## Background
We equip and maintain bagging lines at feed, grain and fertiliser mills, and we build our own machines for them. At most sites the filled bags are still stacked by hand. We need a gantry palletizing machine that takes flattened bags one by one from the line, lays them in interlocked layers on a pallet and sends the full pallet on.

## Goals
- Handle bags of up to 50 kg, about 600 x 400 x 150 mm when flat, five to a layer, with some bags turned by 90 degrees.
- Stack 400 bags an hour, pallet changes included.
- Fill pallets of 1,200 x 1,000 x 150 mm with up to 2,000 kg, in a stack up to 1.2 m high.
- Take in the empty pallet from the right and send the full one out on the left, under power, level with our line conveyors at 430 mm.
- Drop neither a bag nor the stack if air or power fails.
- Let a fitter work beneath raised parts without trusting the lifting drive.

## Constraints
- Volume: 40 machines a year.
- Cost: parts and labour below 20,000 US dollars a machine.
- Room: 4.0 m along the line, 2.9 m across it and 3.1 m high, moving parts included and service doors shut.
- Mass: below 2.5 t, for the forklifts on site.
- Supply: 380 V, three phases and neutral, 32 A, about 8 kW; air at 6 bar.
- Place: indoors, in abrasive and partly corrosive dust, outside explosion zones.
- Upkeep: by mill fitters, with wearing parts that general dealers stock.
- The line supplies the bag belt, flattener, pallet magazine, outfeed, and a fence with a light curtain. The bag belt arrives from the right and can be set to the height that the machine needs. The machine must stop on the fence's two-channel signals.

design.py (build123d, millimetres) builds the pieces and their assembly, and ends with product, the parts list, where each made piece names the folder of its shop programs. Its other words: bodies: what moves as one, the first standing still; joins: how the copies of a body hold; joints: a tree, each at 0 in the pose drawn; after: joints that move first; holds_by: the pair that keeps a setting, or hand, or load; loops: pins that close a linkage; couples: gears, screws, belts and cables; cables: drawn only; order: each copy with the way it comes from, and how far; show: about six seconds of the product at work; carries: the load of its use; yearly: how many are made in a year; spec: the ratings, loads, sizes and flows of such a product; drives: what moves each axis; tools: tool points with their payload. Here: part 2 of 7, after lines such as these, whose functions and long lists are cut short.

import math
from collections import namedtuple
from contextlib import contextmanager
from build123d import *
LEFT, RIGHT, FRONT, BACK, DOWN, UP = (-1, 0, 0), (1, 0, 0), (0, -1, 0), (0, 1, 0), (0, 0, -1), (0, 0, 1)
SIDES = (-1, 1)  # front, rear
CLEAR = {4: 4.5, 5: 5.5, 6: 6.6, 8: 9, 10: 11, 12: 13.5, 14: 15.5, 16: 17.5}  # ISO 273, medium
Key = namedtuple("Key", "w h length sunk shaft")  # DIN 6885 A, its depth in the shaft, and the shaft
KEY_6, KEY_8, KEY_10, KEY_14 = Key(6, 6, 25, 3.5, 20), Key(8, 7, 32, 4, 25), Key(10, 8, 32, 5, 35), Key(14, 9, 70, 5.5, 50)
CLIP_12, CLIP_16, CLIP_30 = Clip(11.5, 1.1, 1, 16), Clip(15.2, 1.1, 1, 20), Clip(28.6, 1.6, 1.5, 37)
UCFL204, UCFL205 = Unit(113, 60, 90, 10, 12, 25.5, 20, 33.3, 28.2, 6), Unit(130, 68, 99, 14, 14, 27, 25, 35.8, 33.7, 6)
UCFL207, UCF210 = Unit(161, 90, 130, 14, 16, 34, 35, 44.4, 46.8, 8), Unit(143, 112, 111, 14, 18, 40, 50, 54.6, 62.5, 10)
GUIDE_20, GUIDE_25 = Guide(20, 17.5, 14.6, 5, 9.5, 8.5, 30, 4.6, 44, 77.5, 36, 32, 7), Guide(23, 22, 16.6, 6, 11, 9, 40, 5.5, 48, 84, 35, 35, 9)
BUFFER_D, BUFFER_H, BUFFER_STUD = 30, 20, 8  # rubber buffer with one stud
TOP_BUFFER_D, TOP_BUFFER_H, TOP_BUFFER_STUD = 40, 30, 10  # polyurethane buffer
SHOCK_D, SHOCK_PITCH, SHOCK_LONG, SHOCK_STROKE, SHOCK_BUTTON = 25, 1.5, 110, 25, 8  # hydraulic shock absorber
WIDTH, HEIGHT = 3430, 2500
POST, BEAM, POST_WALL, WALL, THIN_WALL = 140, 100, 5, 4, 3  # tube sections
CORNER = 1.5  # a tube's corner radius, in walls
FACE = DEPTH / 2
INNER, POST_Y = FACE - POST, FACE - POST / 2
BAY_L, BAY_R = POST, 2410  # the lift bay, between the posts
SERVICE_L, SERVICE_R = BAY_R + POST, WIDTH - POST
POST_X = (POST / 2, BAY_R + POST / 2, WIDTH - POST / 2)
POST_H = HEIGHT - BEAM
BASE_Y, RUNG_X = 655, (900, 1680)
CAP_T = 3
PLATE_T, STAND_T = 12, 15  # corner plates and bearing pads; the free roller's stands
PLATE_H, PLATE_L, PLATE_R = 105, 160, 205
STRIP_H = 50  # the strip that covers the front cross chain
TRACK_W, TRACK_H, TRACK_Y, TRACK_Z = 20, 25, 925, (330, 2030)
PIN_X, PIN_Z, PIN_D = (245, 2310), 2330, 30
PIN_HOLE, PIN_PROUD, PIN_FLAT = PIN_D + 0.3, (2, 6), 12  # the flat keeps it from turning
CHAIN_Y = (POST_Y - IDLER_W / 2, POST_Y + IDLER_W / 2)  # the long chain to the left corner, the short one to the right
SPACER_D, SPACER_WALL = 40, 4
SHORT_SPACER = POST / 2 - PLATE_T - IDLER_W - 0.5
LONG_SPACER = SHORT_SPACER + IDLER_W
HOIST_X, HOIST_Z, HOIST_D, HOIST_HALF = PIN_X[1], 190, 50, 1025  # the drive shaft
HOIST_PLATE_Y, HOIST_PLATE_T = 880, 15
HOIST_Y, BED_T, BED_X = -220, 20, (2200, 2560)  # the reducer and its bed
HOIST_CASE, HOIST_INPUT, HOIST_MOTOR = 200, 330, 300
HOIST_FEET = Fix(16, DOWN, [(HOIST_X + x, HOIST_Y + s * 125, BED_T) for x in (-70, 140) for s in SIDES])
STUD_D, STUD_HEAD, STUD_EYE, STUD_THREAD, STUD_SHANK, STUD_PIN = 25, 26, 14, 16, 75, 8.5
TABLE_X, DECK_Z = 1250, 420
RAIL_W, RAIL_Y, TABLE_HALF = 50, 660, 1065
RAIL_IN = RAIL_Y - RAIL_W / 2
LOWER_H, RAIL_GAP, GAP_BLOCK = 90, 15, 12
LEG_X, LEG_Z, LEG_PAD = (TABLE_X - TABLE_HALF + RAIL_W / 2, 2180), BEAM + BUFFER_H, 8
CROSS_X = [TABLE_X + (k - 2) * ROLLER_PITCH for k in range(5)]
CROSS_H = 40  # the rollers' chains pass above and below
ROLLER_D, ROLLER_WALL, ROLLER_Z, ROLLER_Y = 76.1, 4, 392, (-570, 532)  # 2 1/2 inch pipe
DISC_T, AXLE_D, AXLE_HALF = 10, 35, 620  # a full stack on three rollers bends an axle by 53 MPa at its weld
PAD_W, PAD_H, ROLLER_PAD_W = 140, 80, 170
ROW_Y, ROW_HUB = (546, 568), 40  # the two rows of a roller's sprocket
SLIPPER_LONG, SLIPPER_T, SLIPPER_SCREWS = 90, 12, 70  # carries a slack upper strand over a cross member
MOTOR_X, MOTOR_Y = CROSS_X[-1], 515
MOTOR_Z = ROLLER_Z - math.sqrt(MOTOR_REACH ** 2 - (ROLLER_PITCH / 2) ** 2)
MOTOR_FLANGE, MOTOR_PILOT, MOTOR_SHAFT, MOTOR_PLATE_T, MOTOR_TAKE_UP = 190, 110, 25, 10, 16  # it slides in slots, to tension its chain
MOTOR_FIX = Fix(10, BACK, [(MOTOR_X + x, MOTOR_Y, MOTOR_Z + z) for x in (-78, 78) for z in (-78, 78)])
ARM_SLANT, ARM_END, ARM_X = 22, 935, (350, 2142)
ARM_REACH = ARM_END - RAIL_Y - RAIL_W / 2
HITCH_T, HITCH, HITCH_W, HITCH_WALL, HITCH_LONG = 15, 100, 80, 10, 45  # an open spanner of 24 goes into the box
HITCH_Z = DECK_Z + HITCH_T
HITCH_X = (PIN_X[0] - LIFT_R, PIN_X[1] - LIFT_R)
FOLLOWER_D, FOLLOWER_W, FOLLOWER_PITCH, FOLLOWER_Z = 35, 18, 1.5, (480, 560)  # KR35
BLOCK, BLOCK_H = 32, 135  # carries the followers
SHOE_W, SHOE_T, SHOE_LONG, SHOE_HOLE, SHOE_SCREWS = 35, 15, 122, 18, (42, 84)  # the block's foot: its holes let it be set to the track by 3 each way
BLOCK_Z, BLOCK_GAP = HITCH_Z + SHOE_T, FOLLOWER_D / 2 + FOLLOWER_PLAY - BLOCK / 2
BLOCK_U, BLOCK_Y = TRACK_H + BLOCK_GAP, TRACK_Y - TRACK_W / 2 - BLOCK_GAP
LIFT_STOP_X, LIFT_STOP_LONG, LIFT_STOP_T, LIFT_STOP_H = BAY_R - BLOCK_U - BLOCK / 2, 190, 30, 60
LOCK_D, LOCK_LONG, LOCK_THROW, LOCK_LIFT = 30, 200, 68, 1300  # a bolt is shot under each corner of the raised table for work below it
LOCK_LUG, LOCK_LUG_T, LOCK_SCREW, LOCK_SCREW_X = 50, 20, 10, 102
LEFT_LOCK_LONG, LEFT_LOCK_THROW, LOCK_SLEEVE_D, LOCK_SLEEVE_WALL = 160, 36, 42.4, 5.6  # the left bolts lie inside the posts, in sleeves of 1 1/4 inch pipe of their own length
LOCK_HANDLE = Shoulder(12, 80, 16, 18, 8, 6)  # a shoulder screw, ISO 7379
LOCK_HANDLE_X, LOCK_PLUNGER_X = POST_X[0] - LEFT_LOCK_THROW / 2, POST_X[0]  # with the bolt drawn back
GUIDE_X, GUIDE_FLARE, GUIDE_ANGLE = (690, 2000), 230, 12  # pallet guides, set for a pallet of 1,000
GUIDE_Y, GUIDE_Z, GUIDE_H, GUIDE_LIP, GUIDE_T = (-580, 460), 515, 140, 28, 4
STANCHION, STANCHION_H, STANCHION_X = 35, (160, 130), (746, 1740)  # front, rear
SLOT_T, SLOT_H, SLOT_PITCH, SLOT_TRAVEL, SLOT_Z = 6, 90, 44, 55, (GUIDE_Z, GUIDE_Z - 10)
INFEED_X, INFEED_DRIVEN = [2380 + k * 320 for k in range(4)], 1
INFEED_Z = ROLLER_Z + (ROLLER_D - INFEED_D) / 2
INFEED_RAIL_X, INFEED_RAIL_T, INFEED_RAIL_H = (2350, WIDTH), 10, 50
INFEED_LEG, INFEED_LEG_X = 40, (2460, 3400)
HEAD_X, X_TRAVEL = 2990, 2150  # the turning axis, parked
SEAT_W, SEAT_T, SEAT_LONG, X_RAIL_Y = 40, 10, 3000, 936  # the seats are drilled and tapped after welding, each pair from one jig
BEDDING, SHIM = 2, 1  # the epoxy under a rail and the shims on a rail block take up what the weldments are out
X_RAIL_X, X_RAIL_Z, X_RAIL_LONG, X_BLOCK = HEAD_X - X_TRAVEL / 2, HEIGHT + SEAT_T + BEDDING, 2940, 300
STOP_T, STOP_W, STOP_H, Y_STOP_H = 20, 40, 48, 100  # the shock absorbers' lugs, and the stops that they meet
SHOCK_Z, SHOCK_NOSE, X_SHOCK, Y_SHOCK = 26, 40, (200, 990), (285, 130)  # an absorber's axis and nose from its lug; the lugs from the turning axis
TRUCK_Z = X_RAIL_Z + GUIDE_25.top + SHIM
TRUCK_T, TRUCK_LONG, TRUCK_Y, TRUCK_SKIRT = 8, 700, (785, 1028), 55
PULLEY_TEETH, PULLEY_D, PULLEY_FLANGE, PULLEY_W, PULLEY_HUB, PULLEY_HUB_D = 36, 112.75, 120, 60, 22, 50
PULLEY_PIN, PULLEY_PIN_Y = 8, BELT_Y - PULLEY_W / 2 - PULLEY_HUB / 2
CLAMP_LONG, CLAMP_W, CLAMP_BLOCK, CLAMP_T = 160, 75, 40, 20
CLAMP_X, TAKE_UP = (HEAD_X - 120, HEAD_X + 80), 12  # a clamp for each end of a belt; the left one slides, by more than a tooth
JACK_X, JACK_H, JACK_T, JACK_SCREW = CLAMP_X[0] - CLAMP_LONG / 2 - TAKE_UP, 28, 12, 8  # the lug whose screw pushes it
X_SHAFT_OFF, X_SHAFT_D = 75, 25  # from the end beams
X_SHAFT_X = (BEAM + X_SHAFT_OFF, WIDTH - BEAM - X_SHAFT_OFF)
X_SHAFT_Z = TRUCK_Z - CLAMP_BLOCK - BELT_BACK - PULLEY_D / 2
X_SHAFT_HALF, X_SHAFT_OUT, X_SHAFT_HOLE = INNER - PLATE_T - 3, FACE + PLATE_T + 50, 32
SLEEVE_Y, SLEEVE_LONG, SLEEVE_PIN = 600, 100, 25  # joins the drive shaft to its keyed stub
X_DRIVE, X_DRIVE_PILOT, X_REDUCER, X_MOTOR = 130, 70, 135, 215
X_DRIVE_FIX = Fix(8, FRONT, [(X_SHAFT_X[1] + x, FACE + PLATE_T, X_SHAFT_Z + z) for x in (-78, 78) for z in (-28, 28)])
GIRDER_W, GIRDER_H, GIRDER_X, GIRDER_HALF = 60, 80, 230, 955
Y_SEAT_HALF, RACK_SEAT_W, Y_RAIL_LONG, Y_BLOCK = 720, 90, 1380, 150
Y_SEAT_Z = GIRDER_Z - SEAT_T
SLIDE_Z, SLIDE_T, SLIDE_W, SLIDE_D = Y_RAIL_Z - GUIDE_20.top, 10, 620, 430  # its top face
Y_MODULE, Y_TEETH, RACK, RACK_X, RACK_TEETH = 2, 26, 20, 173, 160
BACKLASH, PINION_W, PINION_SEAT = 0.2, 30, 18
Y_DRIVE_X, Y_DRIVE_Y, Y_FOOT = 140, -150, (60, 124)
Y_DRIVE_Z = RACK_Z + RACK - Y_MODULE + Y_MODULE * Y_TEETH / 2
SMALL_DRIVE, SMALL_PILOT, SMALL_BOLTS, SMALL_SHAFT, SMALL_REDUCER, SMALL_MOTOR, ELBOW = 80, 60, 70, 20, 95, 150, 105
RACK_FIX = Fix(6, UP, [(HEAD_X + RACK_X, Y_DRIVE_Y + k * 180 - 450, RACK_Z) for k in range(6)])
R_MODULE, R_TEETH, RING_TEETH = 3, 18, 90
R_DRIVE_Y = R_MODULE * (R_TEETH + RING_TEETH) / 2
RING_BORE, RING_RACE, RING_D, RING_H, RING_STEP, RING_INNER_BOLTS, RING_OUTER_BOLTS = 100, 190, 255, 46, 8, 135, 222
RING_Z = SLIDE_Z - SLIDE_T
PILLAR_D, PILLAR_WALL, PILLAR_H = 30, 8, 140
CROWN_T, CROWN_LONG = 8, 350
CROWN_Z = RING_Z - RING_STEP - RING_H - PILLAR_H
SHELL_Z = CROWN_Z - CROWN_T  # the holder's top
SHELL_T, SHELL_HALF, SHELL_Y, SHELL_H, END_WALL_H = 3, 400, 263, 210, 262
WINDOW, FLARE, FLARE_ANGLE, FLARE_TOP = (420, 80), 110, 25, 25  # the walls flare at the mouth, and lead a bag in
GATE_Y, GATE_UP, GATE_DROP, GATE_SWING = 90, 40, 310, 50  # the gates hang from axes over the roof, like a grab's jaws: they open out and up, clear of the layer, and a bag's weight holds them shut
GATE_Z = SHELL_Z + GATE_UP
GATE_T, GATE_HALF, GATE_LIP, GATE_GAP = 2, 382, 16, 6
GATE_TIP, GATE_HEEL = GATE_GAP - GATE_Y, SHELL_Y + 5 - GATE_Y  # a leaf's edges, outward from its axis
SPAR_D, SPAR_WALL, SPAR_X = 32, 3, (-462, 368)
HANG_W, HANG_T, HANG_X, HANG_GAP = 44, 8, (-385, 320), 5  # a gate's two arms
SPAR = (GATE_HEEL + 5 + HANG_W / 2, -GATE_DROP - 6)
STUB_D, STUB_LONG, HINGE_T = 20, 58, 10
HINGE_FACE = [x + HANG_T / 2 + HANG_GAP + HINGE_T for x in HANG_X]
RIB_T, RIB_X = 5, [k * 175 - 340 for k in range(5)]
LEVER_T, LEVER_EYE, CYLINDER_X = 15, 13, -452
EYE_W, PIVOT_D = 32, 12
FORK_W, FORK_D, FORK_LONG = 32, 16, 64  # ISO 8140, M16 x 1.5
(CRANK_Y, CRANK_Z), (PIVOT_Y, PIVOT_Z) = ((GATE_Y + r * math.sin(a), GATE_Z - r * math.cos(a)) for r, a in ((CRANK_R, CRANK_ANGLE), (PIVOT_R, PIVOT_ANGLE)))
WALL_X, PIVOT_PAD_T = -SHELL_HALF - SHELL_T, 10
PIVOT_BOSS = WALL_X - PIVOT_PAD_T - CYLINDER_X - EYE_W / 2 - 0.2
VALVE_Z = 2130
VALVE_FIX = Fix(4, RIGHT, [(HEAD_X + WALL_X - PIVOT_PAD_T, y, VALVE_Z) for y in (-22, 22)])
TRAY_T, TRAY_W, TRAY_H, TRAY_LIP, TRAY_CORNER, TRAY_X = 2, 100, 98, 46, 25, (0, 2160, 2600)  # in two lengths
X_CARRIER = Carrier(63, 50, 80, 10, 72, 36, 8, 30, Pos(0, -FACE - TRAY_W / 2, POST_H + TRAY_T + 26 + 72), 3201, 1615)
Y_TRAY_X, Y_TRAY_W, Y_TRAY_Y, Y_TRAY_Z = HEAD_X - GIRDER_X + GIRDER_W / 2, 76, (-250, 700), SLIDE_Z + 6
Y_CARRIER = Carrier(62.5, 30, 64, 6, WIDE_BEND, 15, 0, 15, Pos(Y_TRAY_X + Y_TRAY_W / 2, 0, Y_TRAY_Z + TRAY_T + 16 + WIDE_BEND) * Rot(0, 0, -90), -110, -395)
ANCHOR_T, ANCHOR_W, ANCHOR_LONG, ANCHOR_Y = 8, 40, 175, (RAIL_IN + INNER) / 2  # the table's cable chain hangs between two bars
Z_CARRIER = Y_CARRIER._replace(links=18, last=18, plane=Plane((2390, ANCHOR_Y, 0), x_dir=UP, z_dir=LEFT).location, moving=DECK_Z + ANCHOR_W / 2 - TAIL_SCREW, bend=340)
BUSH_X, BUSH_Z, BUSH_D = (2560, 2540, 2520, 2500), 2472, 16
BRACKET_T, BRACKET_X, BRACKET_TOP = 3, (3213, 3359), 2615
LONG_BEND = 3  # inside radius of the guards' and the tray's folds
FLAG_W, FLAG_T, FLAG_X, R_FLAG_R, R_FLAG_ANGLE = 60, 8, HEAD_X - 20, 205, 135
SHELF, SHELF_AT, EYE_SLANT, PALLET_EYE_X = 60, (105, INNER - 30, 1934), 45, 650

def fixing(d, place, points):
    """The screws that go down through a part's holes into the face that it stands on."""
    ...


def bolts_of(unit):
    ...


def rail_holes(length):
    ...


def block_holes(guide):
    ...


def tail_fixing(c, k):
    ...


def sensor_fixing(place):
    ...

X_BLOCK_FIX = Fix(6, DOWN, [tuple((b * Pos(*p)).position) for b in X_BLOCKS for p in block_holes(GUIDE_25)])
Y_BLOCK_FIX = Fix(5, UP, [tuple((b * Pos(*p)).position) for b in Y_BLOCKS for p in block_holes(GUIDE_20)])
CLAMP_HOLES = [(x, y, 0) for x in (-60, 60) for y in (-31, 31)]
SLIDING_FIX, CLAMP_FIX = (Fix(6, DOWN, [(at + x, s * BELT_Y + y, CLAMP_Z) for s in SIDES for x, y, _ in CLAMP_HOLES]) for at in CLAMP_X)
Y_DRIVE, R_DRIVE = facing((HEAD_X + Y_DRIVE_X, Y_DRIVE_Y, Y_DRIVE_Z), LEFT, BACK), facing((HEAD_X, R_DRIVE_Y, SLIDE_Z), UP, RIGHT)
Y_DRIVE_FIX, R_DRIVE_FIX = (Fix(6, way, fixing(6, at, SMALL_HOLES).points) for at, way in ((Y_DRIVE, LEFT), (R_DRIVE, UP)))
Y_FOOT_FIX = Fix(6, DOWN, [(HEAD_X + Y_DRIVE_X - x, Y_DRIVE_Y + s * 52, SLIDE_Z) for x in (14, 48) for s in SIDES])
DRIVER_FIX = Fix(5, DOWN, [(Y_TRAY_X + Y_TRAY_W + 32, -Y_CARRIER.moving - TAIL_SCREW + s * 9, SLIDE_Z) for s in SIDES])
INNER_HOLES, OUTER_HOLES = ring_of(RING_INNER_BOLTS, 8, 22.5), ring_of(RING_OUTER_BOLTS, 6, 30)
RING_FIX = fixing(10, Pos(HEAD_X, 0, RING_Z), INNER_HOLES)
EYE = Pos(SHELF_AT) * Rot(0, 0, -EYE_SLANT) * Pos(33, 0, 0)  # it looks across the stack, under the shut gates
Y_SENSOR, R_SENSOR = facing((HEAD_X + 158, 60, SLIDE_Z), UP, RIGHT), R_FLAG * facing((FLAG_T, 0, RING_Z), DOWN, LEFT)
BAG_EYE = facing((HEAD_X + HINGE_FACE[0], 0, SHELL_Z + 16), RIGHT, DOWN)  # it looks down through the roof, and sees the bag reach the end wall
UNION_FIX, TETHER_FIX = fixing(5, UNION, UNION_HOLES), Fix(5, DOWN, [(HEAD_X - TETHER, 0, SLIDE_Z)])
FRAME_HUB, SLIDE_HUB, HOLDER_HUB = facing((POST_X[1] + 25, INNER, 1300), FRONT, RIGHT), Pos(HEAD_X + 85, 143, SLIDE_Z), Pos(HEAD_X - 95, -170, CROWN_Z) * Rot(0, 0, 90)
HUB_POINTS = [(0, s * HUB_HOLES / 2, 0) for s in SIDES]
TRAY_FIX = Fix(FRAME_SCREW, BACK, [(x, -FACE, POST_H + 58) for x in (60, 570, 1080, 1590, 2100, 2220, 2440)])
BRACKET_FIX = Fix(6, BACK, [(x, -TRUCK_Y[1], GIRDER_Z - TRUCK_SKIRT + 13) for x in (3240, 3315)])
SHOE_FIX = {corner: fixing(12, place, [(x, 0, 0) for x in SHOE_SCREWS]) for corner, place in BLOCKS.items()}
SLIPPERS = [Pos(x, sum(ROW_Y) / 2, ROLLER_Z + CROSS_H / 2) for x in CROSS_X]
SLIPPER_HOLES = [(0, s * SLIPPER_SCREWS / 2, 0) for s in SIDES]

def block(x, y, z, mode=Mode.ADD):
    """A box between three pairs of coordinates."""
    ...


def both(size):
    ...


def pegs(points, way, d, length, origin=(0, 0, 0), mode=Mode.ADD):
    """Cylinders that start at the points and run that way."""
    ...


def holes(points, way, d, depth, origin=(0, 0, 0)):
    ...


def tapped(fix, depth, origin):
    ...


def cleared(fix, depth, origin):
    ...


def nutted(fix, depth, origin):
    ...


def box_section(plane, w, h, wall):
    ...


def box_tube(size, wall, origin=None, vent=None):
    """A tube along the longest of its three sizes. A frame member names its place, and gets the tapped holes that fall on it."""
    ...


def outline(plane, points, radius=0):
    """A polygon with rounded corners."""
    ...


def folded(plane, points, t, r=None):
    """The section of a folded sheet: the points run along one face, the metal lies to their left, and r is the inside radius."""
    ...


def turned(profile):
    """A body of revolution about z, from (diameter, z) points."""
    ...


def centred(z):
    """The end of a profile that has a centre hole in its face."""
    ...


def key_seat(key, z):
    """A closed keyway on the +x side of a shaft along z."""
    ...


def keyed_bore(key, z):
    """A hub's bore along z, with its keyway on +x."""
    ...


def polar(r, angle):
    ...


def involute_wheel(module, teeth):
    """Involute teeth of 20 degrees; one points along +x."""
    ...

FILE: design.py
def corner_plate(width, pin, flat=PIN_D):
    """From the corner under the beam; carries one end of a sprocket pin. The inner plate's hole has a flat."""
    with BuildPart() as part:
        block((0, width), both(PLATE_T), (-PLATE_H, 0))
        fillet(part.edges().filter_by(Axis.Y).group_by(Axis.X)[-1].sort_by(Axis.Z)[0], 12)
        with BuildSketch(Plane.XZ) as hole:
            with Locations((pin, PIN_Z - POST_H)):
                Circle(PIN_HOLE / 2)
            with Locations((pin, PIN_Z - POST_H + flat + 0.2 + PIN_D / 2)):
                Rectangle(2 * PIN_D, PIN_D, mode=Mode.SUBTRACT)
        extrude(hole.sketch, amount=PLATE_T / 2, both=True, mode=Mode.SUBTRACT)
    return part.part


def make_left_corner_plate():
    return corner_plate(PLATE_L, PIN_X[0] - BAY_L)


def make_right_corner_plate():
    return corner_plate(PLATE_R, BAY_R - PIN_X[1])


def make_left_inner_plate():
    return corner_plate(PLATE_L, PIN_X[0] - BAY_L, PIN_FLAT)


def make_right_inner_plate():
    return corner_plate(PLATE_R, BAY_R - PIN_X[1], PIN_FLAT)


def make_chain_strip():
    with BuildPart() as part:
        Box(BAY_R - PLATE_R - BAY_L - PLATE_L, 2 * WALL, STRIP_H)
    return part.part


def make_track():
    with BuildPart() as part:
        Box(TRACK_H, TRACK_W, TRACK_Z[1] - TRACK_Z[0])
    return part.part


def bearing_holes(unit, t):
    """The tapped holes of a flanged unit whose shaft runs along y, and the way for an X shaft; a roller's axle ends short of its pad."""
    holes([(x, -t / 2, 0) for x, _, _ in bolts_of(unit)], BACK, unit.bolt, t)
    if unit is UCFL205:
        holes([(0, -t / 2, 0)], BACK, X_SHAFT_HOLE, t)


def bearing_pad(unit, width, height, below, t=PLATE_T):
    """A plate for a flanged unit, from the shaft's axis."""
    with BuildPart() as part:
        with BuildSketch(Plane.XZ):
            with Locations((0, height / 2 - below)):
                RectangleRounded(width, height, 5)
        extrude(amount=t / 2, both=True)
        bearing_holes(unit, t)
    return part.part


def make_shaft_pad():
    return bearing_pad(UCFL205, PAD_W, PAD_H - 10, PAD_H / 2 - 2)


def make_roller_pad():
    return bearing_pad(UCFL207, ROLLER_PAD_W, PAD_H - 4, PAD_H - 4 - (DECK_Z - ROLLER_Z))


def make_roller_stand():
    return bearing_pad(UCFL207, ROLLER_PAD_W, DECK_Z - BEAM, ROLLER_Z - BEAM, STAND_T)


X_DRIVE_AT = (X_SHAFT_X[1], FACE + PLATE_T, X_SHAFT_Z)


def make_x_drive_pad():
    with BuildPart() as part:
        with BuildSketch(Plane.XZ):
            RectangleRounded(190, 86, 5)
            Circle(X_DRIVE_PILOT / 2 + 0.15, mode=Mode.SUBTRACT)
        extrude(amount=PLATE_T)
        tapped(X_DRIVE_FIX, PLATE_T, X_DRIVE_AT)
    return part.part


def make_x_rail_seat():
    """From the rail's middle, on its top face."""
    with BuildPart() as part:
        block(both(SEAT_LONG), both(SEAT_W), (-SEAT_T, 0))
        holes(rail_holes(X_RAIL_LONG), DOWN, GUIDE_25.screw, SEAT_T)
    return part.part


def stop_bar(height):
    """From the foot of its +x face."""
    block((-STOP_T, 0), both(STOP_W), (0, height))


def make_end_stop():
    with BuildPart() as part:
        stop_bar(STOP_W)
    return part.part


def make_shaft_hanger():
    """From the shaft's axis; its +x edge is welded to an end beam."""
    root, tip = PAD_H / 2 - 2, 18
    with BuildPart() as part:
        extrude(outline(Plane.XZ, [(-PAD_W / 2, -tip), (-tip, -root), (X_SHAFT_OFF, -root), (X_SHAFT_OFF, root), (-tip, root), (-PAD_W / 2, tip)]), amount=PLATE_T / 2, both=True)
        fillet(part.edges().filter_by(Axis.Y).filter_by_position(Axis.X, -PAD_W, 0), 10)
        bearing_holes(UCFL205, PLATE_T)
    return part.part


def make_eye_shelf():
    """From the middle of its top face."""
    with BuildPart() as part:
        block(both(SHELF), both(SHELF), (-SEAT_T, 0))
        fillet(part.edges().filter_by(Axis.Z).group_by(Axis.Y)[0], 5)
        tapped(sensor_fixing(EYE), SEAT_T, SHELF_AT)
    return part.part


def make_lift_stop():
    """From its buffer, which hangs over a follower block. It is welded to the post all round, and bears half the hoist's peak force."""
    with BuildPart() as part:
        block((-TOP_BUFFER_D / 2, LIFT_STOP_LONG - TOP_BUFFER_D / 2), both(LIFT_STOP_T), (0, LIFT_STOP_H))
        holes([(0, 0, 0)], UP, TOP_BUFFER_STUD, LIFT_STOP_H)
    return part.part


LOCK_HOLE, PLUNGER_D, PLUNGER_LONG = LOCK_D + 0.5, 8, 18


def make_lock_lug():
    """From the bolt's axis; the post is on +y, and a spring plunger comes from -y."""
    with BuildPart() as part:
        block(both(LOCK_LUG_T), (-LOCK_LUG / 2 - 10, LOCK_LUG / 2), both(LOCK_LUG))
        holes([(-LOCK_LUG_T / 2, 0, 0)], RIGHT, LOCK_HOLE, LOCK_LUG_T)
        holes([(0, 0, 0)], FRONT, PLUNGER_D, LOCK_LUG)
    return part.part


def make_lock_bolt():
    """From its nose, in quenched and tempered bar. The head of a screw in it runs between the two lugs, which end its throw; the hole is blind, to spare the top, which a load pulls."""
    with BuildPart() as part:
        pegs([(0, 0, 0)], RIGHT, LOCK_D, LOCK_LONG)
        holes([(LOCK_SCREW_X, 0, -LOCK_D / 2)], UP, LOCK_SCREW, 20)
    return part.part


LOCK_SLOT = Key(w=LOCK_HANDLE.d + 1, h=8, length=LEFT_LOCK_THROW + LOCK_HANDLE.d, sunk=8, shaft=LOCK_SLEEVE_D)
LOCK_SEAT = Key(w=LOCK_HANDLE.d + 2, h=3, length=20, sunk=3, shaft=LOCK_D)  # the flat on which the handle's shoulder seats


def make_lock_sleeve():
    """From the post's outer face. The bolt's handle runs in the slot, which ends its throw."""
    with BuildPart() as part:
        pegs([(0, 0, 0)], UP, LOCK_SLEEVE_D, LEFT_LOCK_LONG)
        holes([(0, 0, 0)], UP, LOCK_SLEEVE_D - 2 * LOCK_SLEEVE_WALL, LEFT_LOCK_LONG)
        key_seat(LOCK_SLOT, POST_X[0])
    return part.part


def make_left_lock_bolt():
    """From its tail. Its handle, and a spring plunger that drags on the sleeve's bore, are screwed in from +x, through the slot."""
    with BuildPart() as part:
        pegs([(0, 0, 0)], UP, LOCK_D, LEFT_LOCK_LONG)
        key_seat(LOCK_SEAT, LOCK_HANDLE_X)
        holes([(LOCK_D / 2, 0, LOCK_HANDLE_X)], LEFT, LOCK_SCREW, LOCK_D)
        holes([(LOCK_D / 2, 0, LOCK_PLUNGER_X)], LEFT, PLUNGER_D, LOCK_D)
    return part.part


def make_chain_anchor():
    """From between the screws of a cable chain's end bracket; its +y end is welded on."""
    free = ANCHOR_LONG - (INNER - ANCHOR_Y)
    fix = tail_fixing(Z_CARRIER, 0)
    with BuildPart() as part:
        block((0, ANCHOR_T), (-free, ANCHOR_LONG - free), both(ANCHOR_W))
        holes([(0, y - ANCHOR_Y, 0) for _, y, _ in fix.points], RIGHT, fix.d, ANCHOR_T)
    return part.part


INFEED_LEG_H = round(INFEED_Z + INFEED_RAIL_H / 2 - BEAM)


def make_infeed_leg():
    with BuildPart() as part:
        box_tube((INFEED_LEG, INFEED_LEG, INFEED_LEG_H), THIN_WALL)
    return part.part


def make_infeed_rail():
    """From the first roller's axis."""
    with BuildPart() as part:
        block([x - INFEED_X[0] for x in INFEED_RAIL_X], both(INFEED_RAIL_T), both(INFEED_RAIL_H))
        holes([(x - INFEED_X[0], -INFEED_RAIL_T / 2, 0) for x in INFEED_X], BACK, CLEAR[8], INFEED_RAIL_T)
    return part.part


# ======== Hoist

def make_hoist_bearing_plate():
    """From the shaft's axis; it reaches over the post's tie."""
    near, far, tie = BAY_R - HOIST_X, SERVICE_L - HOIST_X - 10, BEAM - HOIST_Z
    with BuildPart() as part:
        extrude(outline(Plane.XZ, [(-85, -85), (near - 50, tie - 70), (near, tie - 70), (near, tie), (far, tie), (far, tie + 30), (85, 85), (-85, 85)]), amount=HOIST_PLATE_T / 2, both=True)
        holes([(0, -HOIST_PLATE_T / 2, 0)], BACK, HOIST_D + 20, HOIST_PLATE_T)
        holes([(x, -HOIST_PLATE_T / 2, z) for x, z, _ in bolts_of(UCF210)], BACK, UCF210.bolt, HOIST_PLATE_T)
    return part.part


BED_AT = (HOIST_X, -BASE_Y / 2, 0)


def make_hoist_bed():
    with BuildPart() as part:
        block([x - HOIST_X for x in BED_X], both(BASE_Y - BEAM), (0, BED_T))
        tapped(HOIST_FEET, BED_T, BED_AT)
    return part.part


HOIST_KEYS = {s: (s * POST_Y, HOIST_Y + s * HOIST_CASE / 4) for s in SIDES}


def hoist_shaft(side):
    """The two shafts meet in the reducer's hollow shaft."""
    with BuildPart() as part:
        pegs([(0, 0, side * HOIST_HALF)], (0, 0, -side), HOIST_D, HOIST_HALF - side * HOIST_Y - 1)
        for z in HOIST_KEYS[side]:
            key_seat(KEY_14, z)
    return part.part


def make_front_hoist_shaft():
    return hoist_shaft(-1)


def make_rear_hoist_shaft():
    return hoist_shaft(1)


def grooved(d, clip, start, sign=1):
    """The profile of a circlip groove that begins at start."""
    return [(d, start), (clip.groove, start), (clip.groove, start + sign * clip.slot), (d, start + sign * clip.slot)]


PIN_FIT, PIN_OUT, PIN_IN, PIN_CLIP, PIN_STEP = PIN_D - 0.02, -POST / 2 - PIN_PROUD[0], POST / 2 + PIN_PROUD[1], POST / 2 + 0.3, POST / 2 - PLATE_T
PIN_PROFILE = [(PIN_FIT - 2, PIN_OUT), (PIN_FIT, PIN_OUT + 1), *grooved(PIN_FIT, CLIP_30, PIN_CLIP), (PIN_FIT, PIN_IN - 1), (PIN_FIT - 2, PIN_IN)]


def make_sprocket_pin():
    with BuildPart() as part:
        turned([(0, PIN_OUT), *PIN_PROFILE, *centred(PIN_IN)])
        block((PIN_FLAT, PIN_D), both(PIN_D), (PIN_STEP, PIN_IN), Mode.SUBTRACT)
    return part.part


def spacer(length):
    with BuildPart() as part:
        Cylinder(SPACER_D / 2, length)
        Hole(SPACER_D / 2 - SPACER_WALL)
    return part.part


def make_short_spacer():
    return spacer(SHORT_SPACER)


def make_long_spacer():
    return spacer(LONG_SPACER)


STUD_END, STUD_TOP = STUD_EYE + STUD_SHANK, STUD_EYE - STUD_HEAD
STUD_PROFILE = [(STUD_D - 2, STUD_TOP), (STUD_D, STUD_TOP + 1), (STUD_D, STUD_EYE), (STUD_THREAD, STUD_EYE), (STUD_THREAD, STUD_END - 1.5), (STUD_THREAD - 3, STUD_END)]


def make_chain_stud():
    """From the chain's end pin; the outer link straddles the head."""
    with BuildPart() as part:
        turned([(0, STUD_TOP), *STUD_PROFILE, *centred(STUD_END)])
        holes([(0, -STUD_D / 2, 0)], BACK, STUD_PIN, STUD_D)
    return part.part


# ======== Roller table

def make_deck_rail():
    """As it lies at the rear; the front one is turned round."""
    with BuildPart() as part:
        box_tube((2 * TABLE_HALF, RAIL_W, BEAM), WALL, (TABLE_X, RAIL_Y, DECK_Z - BEAM / 2))
    return part.part


def make_lower_rail():
    with BuildPart() as part:
        box_tube((LEG_X[1] - LEG_X[0] - RAIL_W, RAIL_W, LOWER_H), THIN_WALL, vent=UP)
    return part.part


def make_gap_block():
    with BuildPart() as part:
        Box(GAP_BLOCK, RAIL_W - 10, RAIL_GAP)
    return part.part


LEG_H = DECK_Z - BEAM - LEG_Z - LEG_PAD


def make_table_leg():
    with BuildPart() as part:
        box_tube((RAIL_W, RAIL_W, LEG_H), THIN_WALL)
    return part.part


def make_leg_pad():
    with BuildPart() as part:
        with BuildSketch():
            RectangleRounded(RAIL_W, RAIL_W, CORNER * THIN_WALL)
            Circle(BUFFER_STUD / 2, mode=Mode.SUBTRACT)
        extrude(amount=LEG_PAD)
    return part.part


def make_table_end():
    with BuildPart() as part:
        box_tube((BEAM, 2 * RAIL_IN, BEAM), THIN_WALL, vent=UP)
    return part.part


def make_cross_member():
    with BuildPart() as part:
        box_tube((RAIL_W, 2 * RAIL_IN, CROSS_H), THIN_WALL)
        tapped(fixing(4, SLIPPERS[0], SLIPPER_HOLES), THIN_WALL, (CROSS_X[0], 0, ROLLER_Z))
    return part.part


ARM_LONG = ARM_REACH / math.cos(math.radians(ARM_SLANT))


def make_corner_arm():
    """Both ends are mitred alike."""
    slant = Vector(BACK).rotate(Axis.Z, ARM_SLANT)
    with BuildPart() as part:
        box_tube((BEAM, ARM_LONG + BEAM, BEAM), WALL)
        for s in SIDES:
            split(bisect_by=Plane((0, s * ARM_LONG / 2, 0), z_dir=-s * slant))
    return part.part


HITCH_BACK = BLOCK_Y - BLOCK - 16


def make_left_hitch_plate():
    """From the chain's line, in the plane of the long chain."""
    near, back, out = BAY_L + BLOCK_U - HITCH_X[0], HITCH_BACK - CHAIN_Y[0], HITCH_W / 2 - 2
    with BuildPart() as part:
        extrude(outline(Plane.XY, [(near, back), (near + SHOE_LONG + 20, back), (near + SHOE_LONG - 15, out), (near, out)], 3), amount=HITCH_T / 2, both=True)
        tapped(SHOE_FIX[1, 1], HITCH_T, (HITCH_X[0], CHAIN_Y[0], HITCH_Z - HITCH_T / 2))
    return part.part


def make_right_hitch_plate():
    """From the chain's line, between the two chains; both come back to its underside."""
    near, far, back, strand = -68, BAY_R - BLOCK_U - HITCH_X[1], HITCH_BACK - POST_Y, ARM_END - 4 - POST_Y
    with BuildPart() as part:
        extrude(outline(Plane.XY, [(near - 20, back), (far, back), (far, strand), (75, strand), (45, 48), (near + 20, 48)], 3), amount=HITCH_T / 2, both=True)
        holes([(0, y - POST_Y, HITCH_T / 2) for y in CHAIN_Y], DOWN, CLEAR[STUD_THREAD], HITCH_T)
        tapped(SHOE_FIX[-1, 1], HITCH_T, (HITCH_X[1], POST_Y, HITCH_Z - HITCH_T / 2))
    return part.part


def make_hitch_box():
    with BuildPart() as part:
        extrude(box_section(Plane.ZX, HITCH, HITCH_W, HITCH_WALL), amount=HITCH_LONG / 2, both=True)
        holes([(0, 0, HITCH / 2)], DOWN, CLEAR[STUD_THREAD], HITCH)
    return part.part


def follower_seats(side):
    """Where each follower's stud enters a block, and its way: the lower one runs on the track's side, the upper one on its face."""
    return [(Vector(-BLOCK / 2, 0, FOLLOWER_Z[0] - BLOCK_Z), Vector(RIGHT)), (Vector(0, side * BLOCK / 2, FOLLOWER_Z[1] - BLOCK_Z), Vector(0, -side, 0))]


def follower_block(side):
    """Each hole is reamed for the stud's plain shank."""
    with BuildPart() as part:
        block(both(BLOCK), both(BLOCK), (0, BLOCK_H))
        for mouth, way in follower_seats(side):
            holes([mouth], way, STUD_THREAD, BLOCK)
    return part.part


def make_follower_block():
    return follower_block(1)


def make_mirrored_follower_block():
    return follower_block(-1)


def make_follower_shoe():
    """From under the block's middle."""
    with BuildPart() as part:
        block((-BLOCK / 2, SHOE_LONG - BLOCK / 2), both(SHOE_W), (0, SHOE_T))
        holes([(x, 0, 0) for x in SHOE_SCREWS], UP, SHOE_HOLE, SHOE_T)
    return part.part


def make_chain_slipper():
    with BuildPart() as part:
        block(both(RAIL_W), both(SLIPPER_LONG), (0, SLIPPER_T))
        holes(SLIPPER_HOLES, UP, CLEAR[4], SLIPPER_T)
    return part.part


MOTOR_AT = (MOTOR_X, MOTOR_Y, MOTOR_Z)


def make_motor_plate():
    """It straddles a cross member."""
    half, under, jaw = MOTOR_FLANGE / 2 + 5, ROLLER_Z - CROSS_H / 2 - MOTOR_Z, RAIL_W / 2 + 0.2
    top = under + CROSS_H - 5
    with BuildPart() as part:
        extrude(outline(Plane.XZ, [(-half, -half), (half, -half), (half, half), (55, top), (jaw, top), (jaw, under), (-jaw, under), (-jaw, top), (-55, top), (-half, half)]), amount=MOTOR_PLATE_T, dir=BACK)
        with BuildSketch(Plane.XZ):
            SlotCenterToCenter(MOTOR_TAKE_UP, MOTOR_PILOT + 1, rotation=90)
            with Locations(*[(x - MOTOR_X, z - MOTOR_Z) for x, _, z in MOTOR_FIX.points]):
                SlotCenterToCenter(MOTOR_TAKE_UP, CLEAR[MOTOR_FIX.d], rotation=90)
        extrude(amount=MOTOR_PLATE_T, dir=BACK, mode=Mode.SUBTRACT)
    return part.part


def make_roller_tube():
    with BuildPart() as part:
        Cylinder(ROLLER_D / 2, ROLLER_Y[1] - ROLLER_Y[0])
        Hole(ROLLER_D / 2 - ROLLER_WALL)
    return part.part


def make_roller_disc():
    with BuildPart() as part:
        Cylinder(ROLLER_D / 2 - ROLLER_WALL - 0.15, DISC_T)
        Hole(AXLE_D / 2 + 0.15)
    return part.part


ROW_MIDDLE = sum(ROW_Y) / 2


def make_roller_axle():
    with BuildPart() as part:
        Cylinder(AXLE_D / 2, 2 * AXLE_HALF)
        key_seat(KEY_10, ROW_MIDDLE)
    return part.part


def make_free_axle():
    with BuildPart() as part:
        Cylinder(AXLE_D / 2, 2 * AXLE_HALF)
    return part.part


def guide_section():
    """The pallet meets the face at y = 0; the lips point to -y."""
    return folded(Plane.YZ, [(-GUIDE_LIP, -GUIDE_H / 2), (0, -GUIDE_H / 2), (0, GUIDE_H / 2), (-GUIDE_LIP, GUIDE_H / 2)], GUIDE_T)


def make_pallet_guide():
    """From the end where its flare begins."""
    with BuildPart() as part:
        extrude(guide_section(), amount=GUIDE_X[1] - GUIDE_X[0], dir=LEFT)
    return part.part


FLARE_AT = Pos(0, -2 * GUIDE_T, 0) * Rot(0, 0, -GUIDE_ANGLE) * Pos(0, 2 * GUIDE_T, 0)


def make_guide_flare():
    """Its lips are mitred to the guide's; the weld fills the vee between the two faces."""
    with BuildPart() as part:
        extrude(guide_section(), amount=GUIDE_FLARE, dir=RIGHT)
        split(bisect_by=Plane(FLARE_AT.inverse() * Plane.YZ.location))
    return part.part


def stanchion(height, slot_z):
    with BuildPart() as part:
        block(both(STANCHION), both(STANCHION), (0, height))
        holes([(STANCHION / 2, 0, slot_z - DECK_Z + z) for z in both(SLOT_PITCH)], LEFT, 10, STANCHION)
    return part.part


def make_front_stanchion():
    return stanchion(STANCHION_H[0], SLOT_Z[0])


def make_rear_stanchion():
    return stanchion(STANCHION_H[1], SLOT_Z[1])


def guide_bracket(face):
    """From the stanchion's middle; its slots let the guide move out for a wider pallet."""
    reach = RAIL_Y - abs(face) - GUIDE_T
    with BuildPart() as part:
        with BuildSketch(Plane.YZ):
            with Locations(((reach - 25) / 2, 0)):
                Rectangle(reach + 25, SLOT_H)
            travel = min(SLOT_TRAVEL * 2, reach - 30)
            with Locations(*[(travel / 2 - 3, z) for z in both(SLOT_PITCH)]):
                SlotCenterToCenter(travel, CLEAR[10], mode=Mode.SUBTRACT)
        extrude(amount=SLOT_T / 2, both=True)
    return part.part


def make_short_guide_bracket():
    return guide_bracket(GUIDE_Y[0])


def make_long_guide_bracket():
    return guide_bracket(GUIDE_Y[1])

# ======== X axis and bridge

def x_shaft(start, end, pins, keyed=False):
    with BuildPart() as part:
        pegs([(0, 0, start)], UP, X_SHAFT_D, end - start)
        holes([(X_SHAFT_D / 2, 0, z) for z in pins], LEFT, PULLEY_PIN, X_SHAFT_D)
        if keyed:
            key_seat(KEY_8, X_KEY)
    return part.part


X_KEY = X_SHAFT_OUT - KEY_8.length / 2 - 6


def make_x_drive_shaft():
    return x_shaft(-X_SHAFT_HALF, SLEEVE_Y - 0.5, (-PULLEY_PIN_Y, SLEEVE_Y - SLEEVE_PIN))


def make_x_drive_stub():
    return x_shaft(SLEEVE_Y + 0.5, X_SHAFT_OUT, (SLEEVE_Y + SLEEVE_PIN, PULLEY_PIN_Y), True)


def make_shaft_sleeve():
    with BuildPart() as part:
        Cylinder(PULLEY_HUB_D / 2, SLEEVE_LONG)
        chamfer(part.edges().filter_by(GeomType.CIRCLE), 1)
        Hole(X_SHAFT_D / 2)
        holes([(PULLEY_HUB_D / 2, 0, s * SLEEVE_PIN) for s in SIDES], LEFT, PULLEY_PIN, PULLEY_HUB_D)
    return part.part


def make_x_return_shaft():
    return x_shaft(-X_SHAFT_HALF, X_SHAFT_HALF, (-PULLEY_PIN_Y, PULLEY_PIN_Y))


def truck(side):
    """From the turning axis and the top of the rail blocks."""
    origin = (HEAD_X, side * X_RAIL_Y, TRUCK_Z)
    inner, outer = (side * (y - X_RAIL_Y) for y in TRUCK_Y)
    with BuildPart() as part:
        extrude(folded(Plane.YZ, [(inner, TRUCK_T), (outer, TRUCK_T), (outer, TRUCK_T - TRUCK_SKIRT)][::-side], TRUCK_T, 10), amount=TRUCK_LONG / 2, both=True)
        holes([(x, y, TRUCK_Z) for x, y, _ in X_BLOCK_FIX.points + CLAMP_FIX.points if y * side > 0], UP, CLEAR[6], TRUCK_T, origin)
        with BuildSketch():
            with Locations(*[(x - HEAD_X, y - origin[1]) for x, y, _ in SLIDING_FIX.points if y * side > 0]):
                SlotCenterToCenter(TAKE_UP, CLEAR[SLIDING_FIX.d])
        extrude(amount=TRUCK_T, mode=Mode.SUBTRACT)
        if side < 0:
            tapped(BRACKET_FIX, TRUCK_T, origin)
    return part.part


def make_front_truck():
    return truck(-1)


def make_rear_truck():
    return truck(1)


def make_clamp_block():
    with BuildPart() as part:
        block(both(CLAMP_LONG), both(CLAMP_W), (0, CLAMP_BLOCK))
        holes(CLAMP_HOLES, UP, CLEAR[6], CLAMP_BLOCK)
    return part.part


def make_jack_lug():
    """It hangs under a truck; its screw points along +x."""
    with BuildPart() as part:
        block((-JACK_T, 0), both(BUFFER_D), (-JACK_H, 0))
        holes([(0, 0, -JACK_H / 2)], LEFT, JACK_SCREW, JACK_T)
    return part.part


def make_girder():
    with BuildPart() as part:
        box_tube((GIRDER_W, 2 * GIRDER_HALF, GIRDER_H), WALL)
        holes([(0, y, -GIRDER_H / 2) for y, _, _ in rail_holes(Y_RAIL_LONG)], UP, GUIDE_20.screw, WALL)  # tapped through seat and wall as one
    return part.part


def y_seat(width):
    """From the rail's middle, on its underside."""
    with BuildPart() as part:
        block((SEAT_W / 2 - width, SEAT_W / 2), both(2 * Y_SEAT_HALF), (0, SEAT_T))
        holes([(0, y, 0) for y, _, _ in rail_holes(Y_RAIL_LONG)], UP, GUIDE_20.screw, SEAT_T)
        if width > SEAT_W:
            cleared(RACK_FIX, BEDDING + SEAT_T, (HEAD_X + GIRDER_X, 0, Y_SEAT_Z))
    return part.part


def make_y_rail_seat():
    return y_seat(SEAT_W)


def make_rack_seat():
    return y_seat(RACK_SEAT_W)


def make_y_stop():
    with BuildPart() as part:
        stop_bar(Y_STOP_H)
    return part.part


def make_shock_lug():
    with BuildPart() as part:
        stop_bar(STOP_H)
        holes([(0, 0, SHOCK_Z)], LEFT, SHOCK_D, STOP_T)
    return part.part


def make_block_shim():
    """From the top of a rail block; its thickness is picked so that all four blocks bear."""
    with BuildPart() as part:
        with BuildSketch():
            RectangleRounded(GUIDE_25.long - 26, GUIDE_25.wide, 2)
        extrude(amount=SHIM)
        holes(block_holes(GUIDE_25), UP, CLEAR[GUIDE_25.screw], SHIM, (0, 0, GUIDE_25.top))
    return part.part


Y_TRAY_AT = (Y_TRAY_X, 0, Y_TRAY_Z)


def make_y_tray():
    with BuildPart() as part:
        extrude(folded(Plane.XZ.offset(-Y_TRAY_Y[0]), [(0, 66), (0, 0), (Y_TRAY_W, 0), (Y_TRAY_W, 25)], TRAY_T), amount=Y_TRAY_Y[1] - Y_TRAY_Y[0], dir=BACK)
        nutted(tail_fixing(Y_CARRIER, -1), TRAY_T, Y_TRAY_AT)
    return part.part


def flag(height):
    """A steel vane that a proximity switch finds."""
    with BuildPart() as part:
        block(both(FLAG_W), both(FLAG_T), (0, height))
    return part.part


def make_x_flag():
    return flag(TRUCK_Z - HEIGHT + 6)


def make_y_flag():
    return flag(Y_SEAT_Z - SLIDE_Z - 3)


def make_r_flag():
    return flag(RING_Z - 7 - CROWN_Z)


BRACKET_AT = (BRACKET_X[0], -TRUCK_Y[1], tail_fixing(X_CARRIER, 0).points[0][2])


def make_chain_bracket():
    long, front, top = BRACKET_X[1] - BRACKET_X[0], TRUCK_Y[1] - FACE - TRAY_W, BRACKET_TOP - BRACKET_AT[2]
    with BuildPart() as part:
        extrude(folded(Plane.YZ, [(-BRACKET_T, -38), (-BRACKET_T, -BRACKET_T), (front, -BRACKET_T), (front, top)][::-1], BRACKET_T), amount=long)
        extrude(outline(Plane.XZ, [(0, top - 25), (54, top), (0, top)]), amount=-front, dir=FRONT, mode=Mode.SUBTRACT)
        nutted(tail_fixing(X_CARRIER, 0), BRACKET_T, BRACKET_AT)
        cleared(BRACKET_FIX, BRACKET_T, BRACKET_AT)
    return part.part


def tray(k):
    origin = (TRAY_X[k], -FACE, POST_H)
    with BuildPart() as part:
        extrude(folded(Plane.YZ, [(-TRAY_W, TRAY_LIP), (-TRAY_W, 0), (0, 0), (0, TRAY_H)], TRAY_T, LONG_BEND), amount=TRAY_X[k + 1] - TRAY_X[k] - 0.5)
        if k:
            fillet(part.edges().filter_by(Axis.Y).group_by(Axis.X)[-1].filter_by_position(Axis.Z, TRAY_LIP - 1, TRAY_H + 1), TRAY_CORNER)
        cleared(TRAY_FIX, TRAY_T, origin)
        nutted(tail_fixing(X_CARRIER, -1), TRAY_T, origin)
        with BuildSketch(Plane.XZ):
            with Locations(((BUSH_X[0] + BUSH_X[-1]) / 2 - TRAY_X[k], BUSH_Z - POST_H)):
                SlotCenterToCenter(BUSH_X[0] - BUSH_X[-1], BUSH_D + 7)  # clears the cable bushes
        extrude(amount=TRAY_T, mode=Mode.SUBTRACT)
    return part.part


def make_long_tray():
    return tray(0)


def make_short_tray():
    return tray(1)


# ======== Slide

SLIDE_AT = (HEAD_X, 0, SLIDE_Z)


def make_slide_plate():
    with BuildPart() as part:
        with BuildSketch():
            RectangleRounded(SLIDE_W, SLIDE_D, 20)
            Circle(RING_BORE / 2, mode=Mode.SUBTRACT)
            with Locations((0, R_DRIVE_Y)):
                Circle(SMALL_PILOT / 2 + 0.1, mode=Mode.SUBTRACT)
        extrude(amount=-SLIDE_T)
        for fix in (Y_BLOCK_FIX, R_DRIVE_FIX, RING_FIX):
            cleared(fix, SLIDE_T, SLIDE_AT)
        for fix in (Y_FOOT_FIX, DRIVER_FIX, TETHER_FIX, sensor_fixing(Y_SENSOR), sensor_fixing(R_SENSOR), fixing(4, SLIDE_HUB, HUB_POINTS)):
            tapped(fix, SLIDE_T, SLIDE_AT)
    return part.part


def make_y_drive_plate():
    """From the reducer's face and axis."""
    with BuildPart() as part:
        block((0, SLIDE_T), both(SMALL_DRIVE + 10), (SLIDE_Z - Y_DRIVE_Z, SMALL_DRIVE / 2 + 5))
        fillet(part.edges().filter_by(Axis.X).group_by(Axis.Z)[-1], 15)
        holes([(0, 0, 0)], RIGHT, SMALL_PILOT + 0.2, SLIDE_T)
        cleared(Y_DRIVE_FIX, SLIDE_T, tuple(Y_DRIVE.position))
    return part.part


Y_FOOT_AT = (HEAD_X + Y_DRIVE_X, Y_DRIVE_Y, SLIDE_Z)


def make_y_drive_foot():
    """Shims under it set the pinion's mesh."""
    with BuildPart() as part:
        block((-Y_FOOT[0], 0), both(Y_FOOT[1]), (0, SLIDE_T))
        fillet(part.edges().filter_by(Axis.Z), 5)
        cleared(Y_FOOT_FIX, SLIDE_T, Y_FOOT_AT)
    return part.part


DRIVER_AT = (Y_TRAY_X + Y_TRAY_W + 8, *tail_fixing(Y_CARRIER, 0).points[0][1:])


def make_chain_driver():
    """It reaches over the Y tray and takes the cable chain's moving end along."""
    with BuildPart() as part:
        extrude(folded(Plane.XZ, [(36, SLIDE_Z + GUIDE_T - DRIVER_AT[2]), (0, SLIDE_Z + GUIDE_T - DRIVER_AT[2]), (0, 0), (-Y_TRAY_W, 0)], GUIDE_T), amount=18, both=True)
        cleared(DRIVER_FIX, GUIDE_T, DRIVER_AT)
        nutted(tail_fixing(Y_CARRIER, 0), GUIDE_T, DRIVER_AT)
    return part.part


def pinion(module, teeth):
    with BuildPart() as part:
        extrude(involute_wheel(module, teeth), amount=PINION_W)
        keyed_bore(KEY_6, (0, PINION_W))
    return part.part


def make_y_pinion():
    return pinion(Y_MODULE, Y_TEETH)


def make_r_pinion():
    return pinion(R_MODULE, R_TEETH)


def make_end_washer():
    with BuildPart() as part:
        pegs([(0, 0, 0)], UP, 30, CAP_T)
        Hole(CLEAR[6] / 2)
    return part.part


# ======== Bag holder

def make_pillar():
    with BuildPart() as part:
        pegs([(0, 0, 0)], UP, PILLAR_D, PILLAR_H)
        Hole(PILLAR_D / 2 - PILLAR_WALL)
    return part.part


def make_crown_plate():
    with BuildPart() as part:
        with BuildSketch():
            RectangleRounded(CROWN_LONG, 2 * SHELL_Y - 30, 30)
        extrude(amount=CROWN_T)
        holes(OUTER_HOLES, UP, CLEAR[10], CROWN_T)
        for fix in (UNION_FIX, fixing(4, HOLDER_HUB, HUB_POINTS)):
            tapped(fix, CROWN_T, (HEAD_X, 0, SHELL_Z))
    return part.part


def make_holder_shell():
    """From the middle of its top."""
    knee, flare = Vector(SHELL_HALF + 10, SHELL_Y), polar(FLARE, math.radians(FLARE_ANGLE))
    with BuildPart() as part:
        extrude(folded(Plane.YZ, [(SHELL_Y, -SHELL_H), (SHELL_Y, 0), (-SHELL_Y, 0), (-SHELL_Y, -SHELL_H)], SHELL_T), amount=SHELL_HALF, both=True)
        for s in SIDES:
            extrude(folded(Plane.XY.offset(-SHELL_H), [(p.X, s * p.Y) for p in (knee + flare, knee, Vector(SHELL_HALF, SHELL_Y))][::s], SHELL_T), amount=SHELL_H - FLARE_TOP)
        with BuildSketch(Plane.XZ):
            with Locations((0, -SHELL_H / 2 + 20)):
                RectangleRounded(*WINDOW, 25)
        extrude(amount=SHELL_Y, both=True, mode=Mode.SUBTRACT)
        holes(OUTER_HOLES, DOWN, CLEAR[10], SHELL_T)
        holes([(HINGE_FACE[0] + 8, 0, 0)], DOWN, 15, SHELL_T)
    return part.part


WALL_AT = (HEAD_X + WALL_X, 0, SHELL_Z)


def make_end_wall():
    with BuildPart() as part:
        block((0, SHELL_T), (-SHELL_Y, SHELL_Y), (-END_WALL_H, 0))
        fillet(part.edges().filter_by(Axis.X), 2 * SHELL_T)
    return part.part


def make_hinge_plate():
    """From the foot of its +x face. It stands across the roof with a bearing for each gate; hose and leads pass under its middle."""
    half, top = SHELL_Y - 10, GATE_UP + UCFL204.width / 2 + 3
    side = [(45, 14), (45, 0), (half, 0), (half, 15), (GATE_Y + UCFL204.length / 2, top)]
    with BuildPart() as part:
        extrude(outline(Plane.YZ, side + [(-y, z) for y, z in side[::-1]]), amount=HINGE_T, dir=LEFT)
        holes([(0, s * GATE_Y, GATE_UP) for s in SIDES], LEFT, STUB_D + 6, HINGE_T)
        holes([(0, s * GATE_Y + y, GATE_UP) for s in SIDES for y, _, _ in bolts_of(UCFL204)], LEFT, UCFL204.bolt, HINGE_T)
        tapped(sensor_fixing(BAG_EYE), HINGE_T, (HEAD_X + HINGE_FACE[0], 0, SHELL_Z))
    return part.part


PIVOT_PAD_AT = (HEAD_X + WALL_X - PIVOT_PAD_T, 0, PIVOT_Z)


def make_pivot_pad():
    """A tee: its bar carries the cylinders' studs, and its stem stiffens the end wall and carries the valve."""
    half = [(35, VALVE_Z - PIVOT_Z - 25), (35, -38), (PIVOT_Y + 30, -38), (PIVOT_Y + 30, 22)]
    with BuildPart() as part:
        extrude(outline(Plane.YZ, half + [(-y, z) for y, z in half[::-1]], 8), amount=PIVOT_PAD_T, dir=RIGHT)
        tapped(VALVE_FIX, PIVOT_PAD_T, PIVOT_PAD_AT)
    return part.part


PIVOT_FIT, PIVOT_CLIP = PIVOT_D - 0.05, PIVOT_BOSS + EYE_W + 0.4
PIVOT_PROFILE = [(24, 0), (25, 0.5), (25, PIVOT_BOSS), (PIVOT_FIT, PIVOT_BOSS), *grooved(PIVOT_FIT, CLIP_12, PIVOT_CLIP), (PIVOT_FIT, PIVOT_CLIP + 3.5), (PIVOT_FIT - 1, PIVOT_CLIP + 4)]
FORK_FIT, FORK_CLIP = FORK_D - 0.05, FORK_W + 0.4
FORK_PROFILE = [(21, -3), (22, -2.5), (22, 0), (FORK_FIT, 0), *grooved(FORK_FIT, CLIP_16, FORK_CLIP), (FORK_FIT, FORK_CLIP + 3.5), (FORK_FIT - 1, FORK_CLIP + 4)]


def make_pivot_stud():
    with BuildPart() as part:
        turned([(0, 0), *PIVOT_PROFILE, (0, PIVOT_PROFILE[-1][1])])
    return part.part


def make_fork_pin():
    with BuildPart() as part:
        turned([(0, FORK_PROFILE[0][1]), *FORK_PROFILE, (0, FORK_PROFILE[-1][1])])
    return part.part


def make_gate_shaft():
    """The tube along a leaf's heel, which joins its ribs, arms and lever."""
    with BuildPart() as part:
        pegs([(0, 0, SPAR_X[0])], UP, SPAR_D, SPAR_X[1] - SPAR_X[0])
        Hole(SPAR_D / 2 - SPAR_WALL)
    return part.part


def make_gate_stub():
    with BuildPart() as part:
        pegs([(0, 0, 0)], UP, STUB_D, STUB_LONG)
    return part.part


def make_gate_leaf():
    """From the gate's axis, outward along +y, as are its ribs, arms and lever."""
    with BuildPart() as part:
        extrude(folded(Plane.YZ, [(GATE_HEEL, -GATE_DROP), (GATE_TIP, -GATE_DROP), (GATE_TIP, -GATE_DROP - GATE_LIP)], GATE_T), amount=GATE_HALF, both=True)
    return part.part


(SPAR_IN, SPAR_OUT), (SPAR_LOW, SPAR_HIGH) = ([middle + u for u in both(HANG_W)] for middle in SPAR)


def spar_hole(t):
    holes([(-t / 2, *SPAR)], RIGHT, SPAR_D + 0.3, t)


def make_gate_rib():
    tip, top = GATE_TIP + 8, -GATE_DROP - GATE_T
    with BuildPart() as part:
        extrude(outline(Plane.YZ, [(tip, top - 12), (GATE_HEEL / 2, SPAR_LOW), (SPAR_OUT, SPAR_LOW), (SPAR_OUT, SPAR_HIGH), (SPAR_IN, SPAR_HIGH), (SPAR_IN, top), (tip, top)], 4), amount=RIB_T / 2, both=True)
        spar_hole(RIB_T)
    return part.part


def make_gate_arm():
    """It reaches over the roof and down the holder's side."""
    half = HANG_W / 2
    with BuildPart() as part:
        extrude(outline(Plane.YZ, [(-half, -half), (SPAR_IN, -half), (SPAR_IN, SPAR_LOW), (SPAR_OUT, SPAR_LOW), (SPAR_OUT, -2 * half), (SPAR_IN - half, half), (-half, half)], 18), amount=HANG_T / 2, both=True)
        holes([(-HANG_T / 2, 0, 0)], RIGHT, STUB_D + 0.3, HANG_T)
        spar_hole(HANG_T)
    return part.part


def make_gate_lever():
    """It is welded to the gate's tube; its eye is slim, to lie in the throat of the rod's fork."""
    hub, eye = Vector(SPAR), Vector(CRANK_Y - GATE_Y, CRANK_Z - GATE_Z)
    with BuildPart() as part:
        with BuildSketch(Plane.YZ):
            with Locations(hub):
                Circle(HANG_W / 2)
            SlotCenterPoint((hub + eye) / 2, eye, 2 * LEVER_EYE)
        extrude(amount=LEVER_T / 2, both=True)
        holes([(-LEVER_T / 2, eye.X, eye.Y)], RIGHT, FORK_D, LEVER_T)
        spar_hole(LEVER_T)
    return part.part
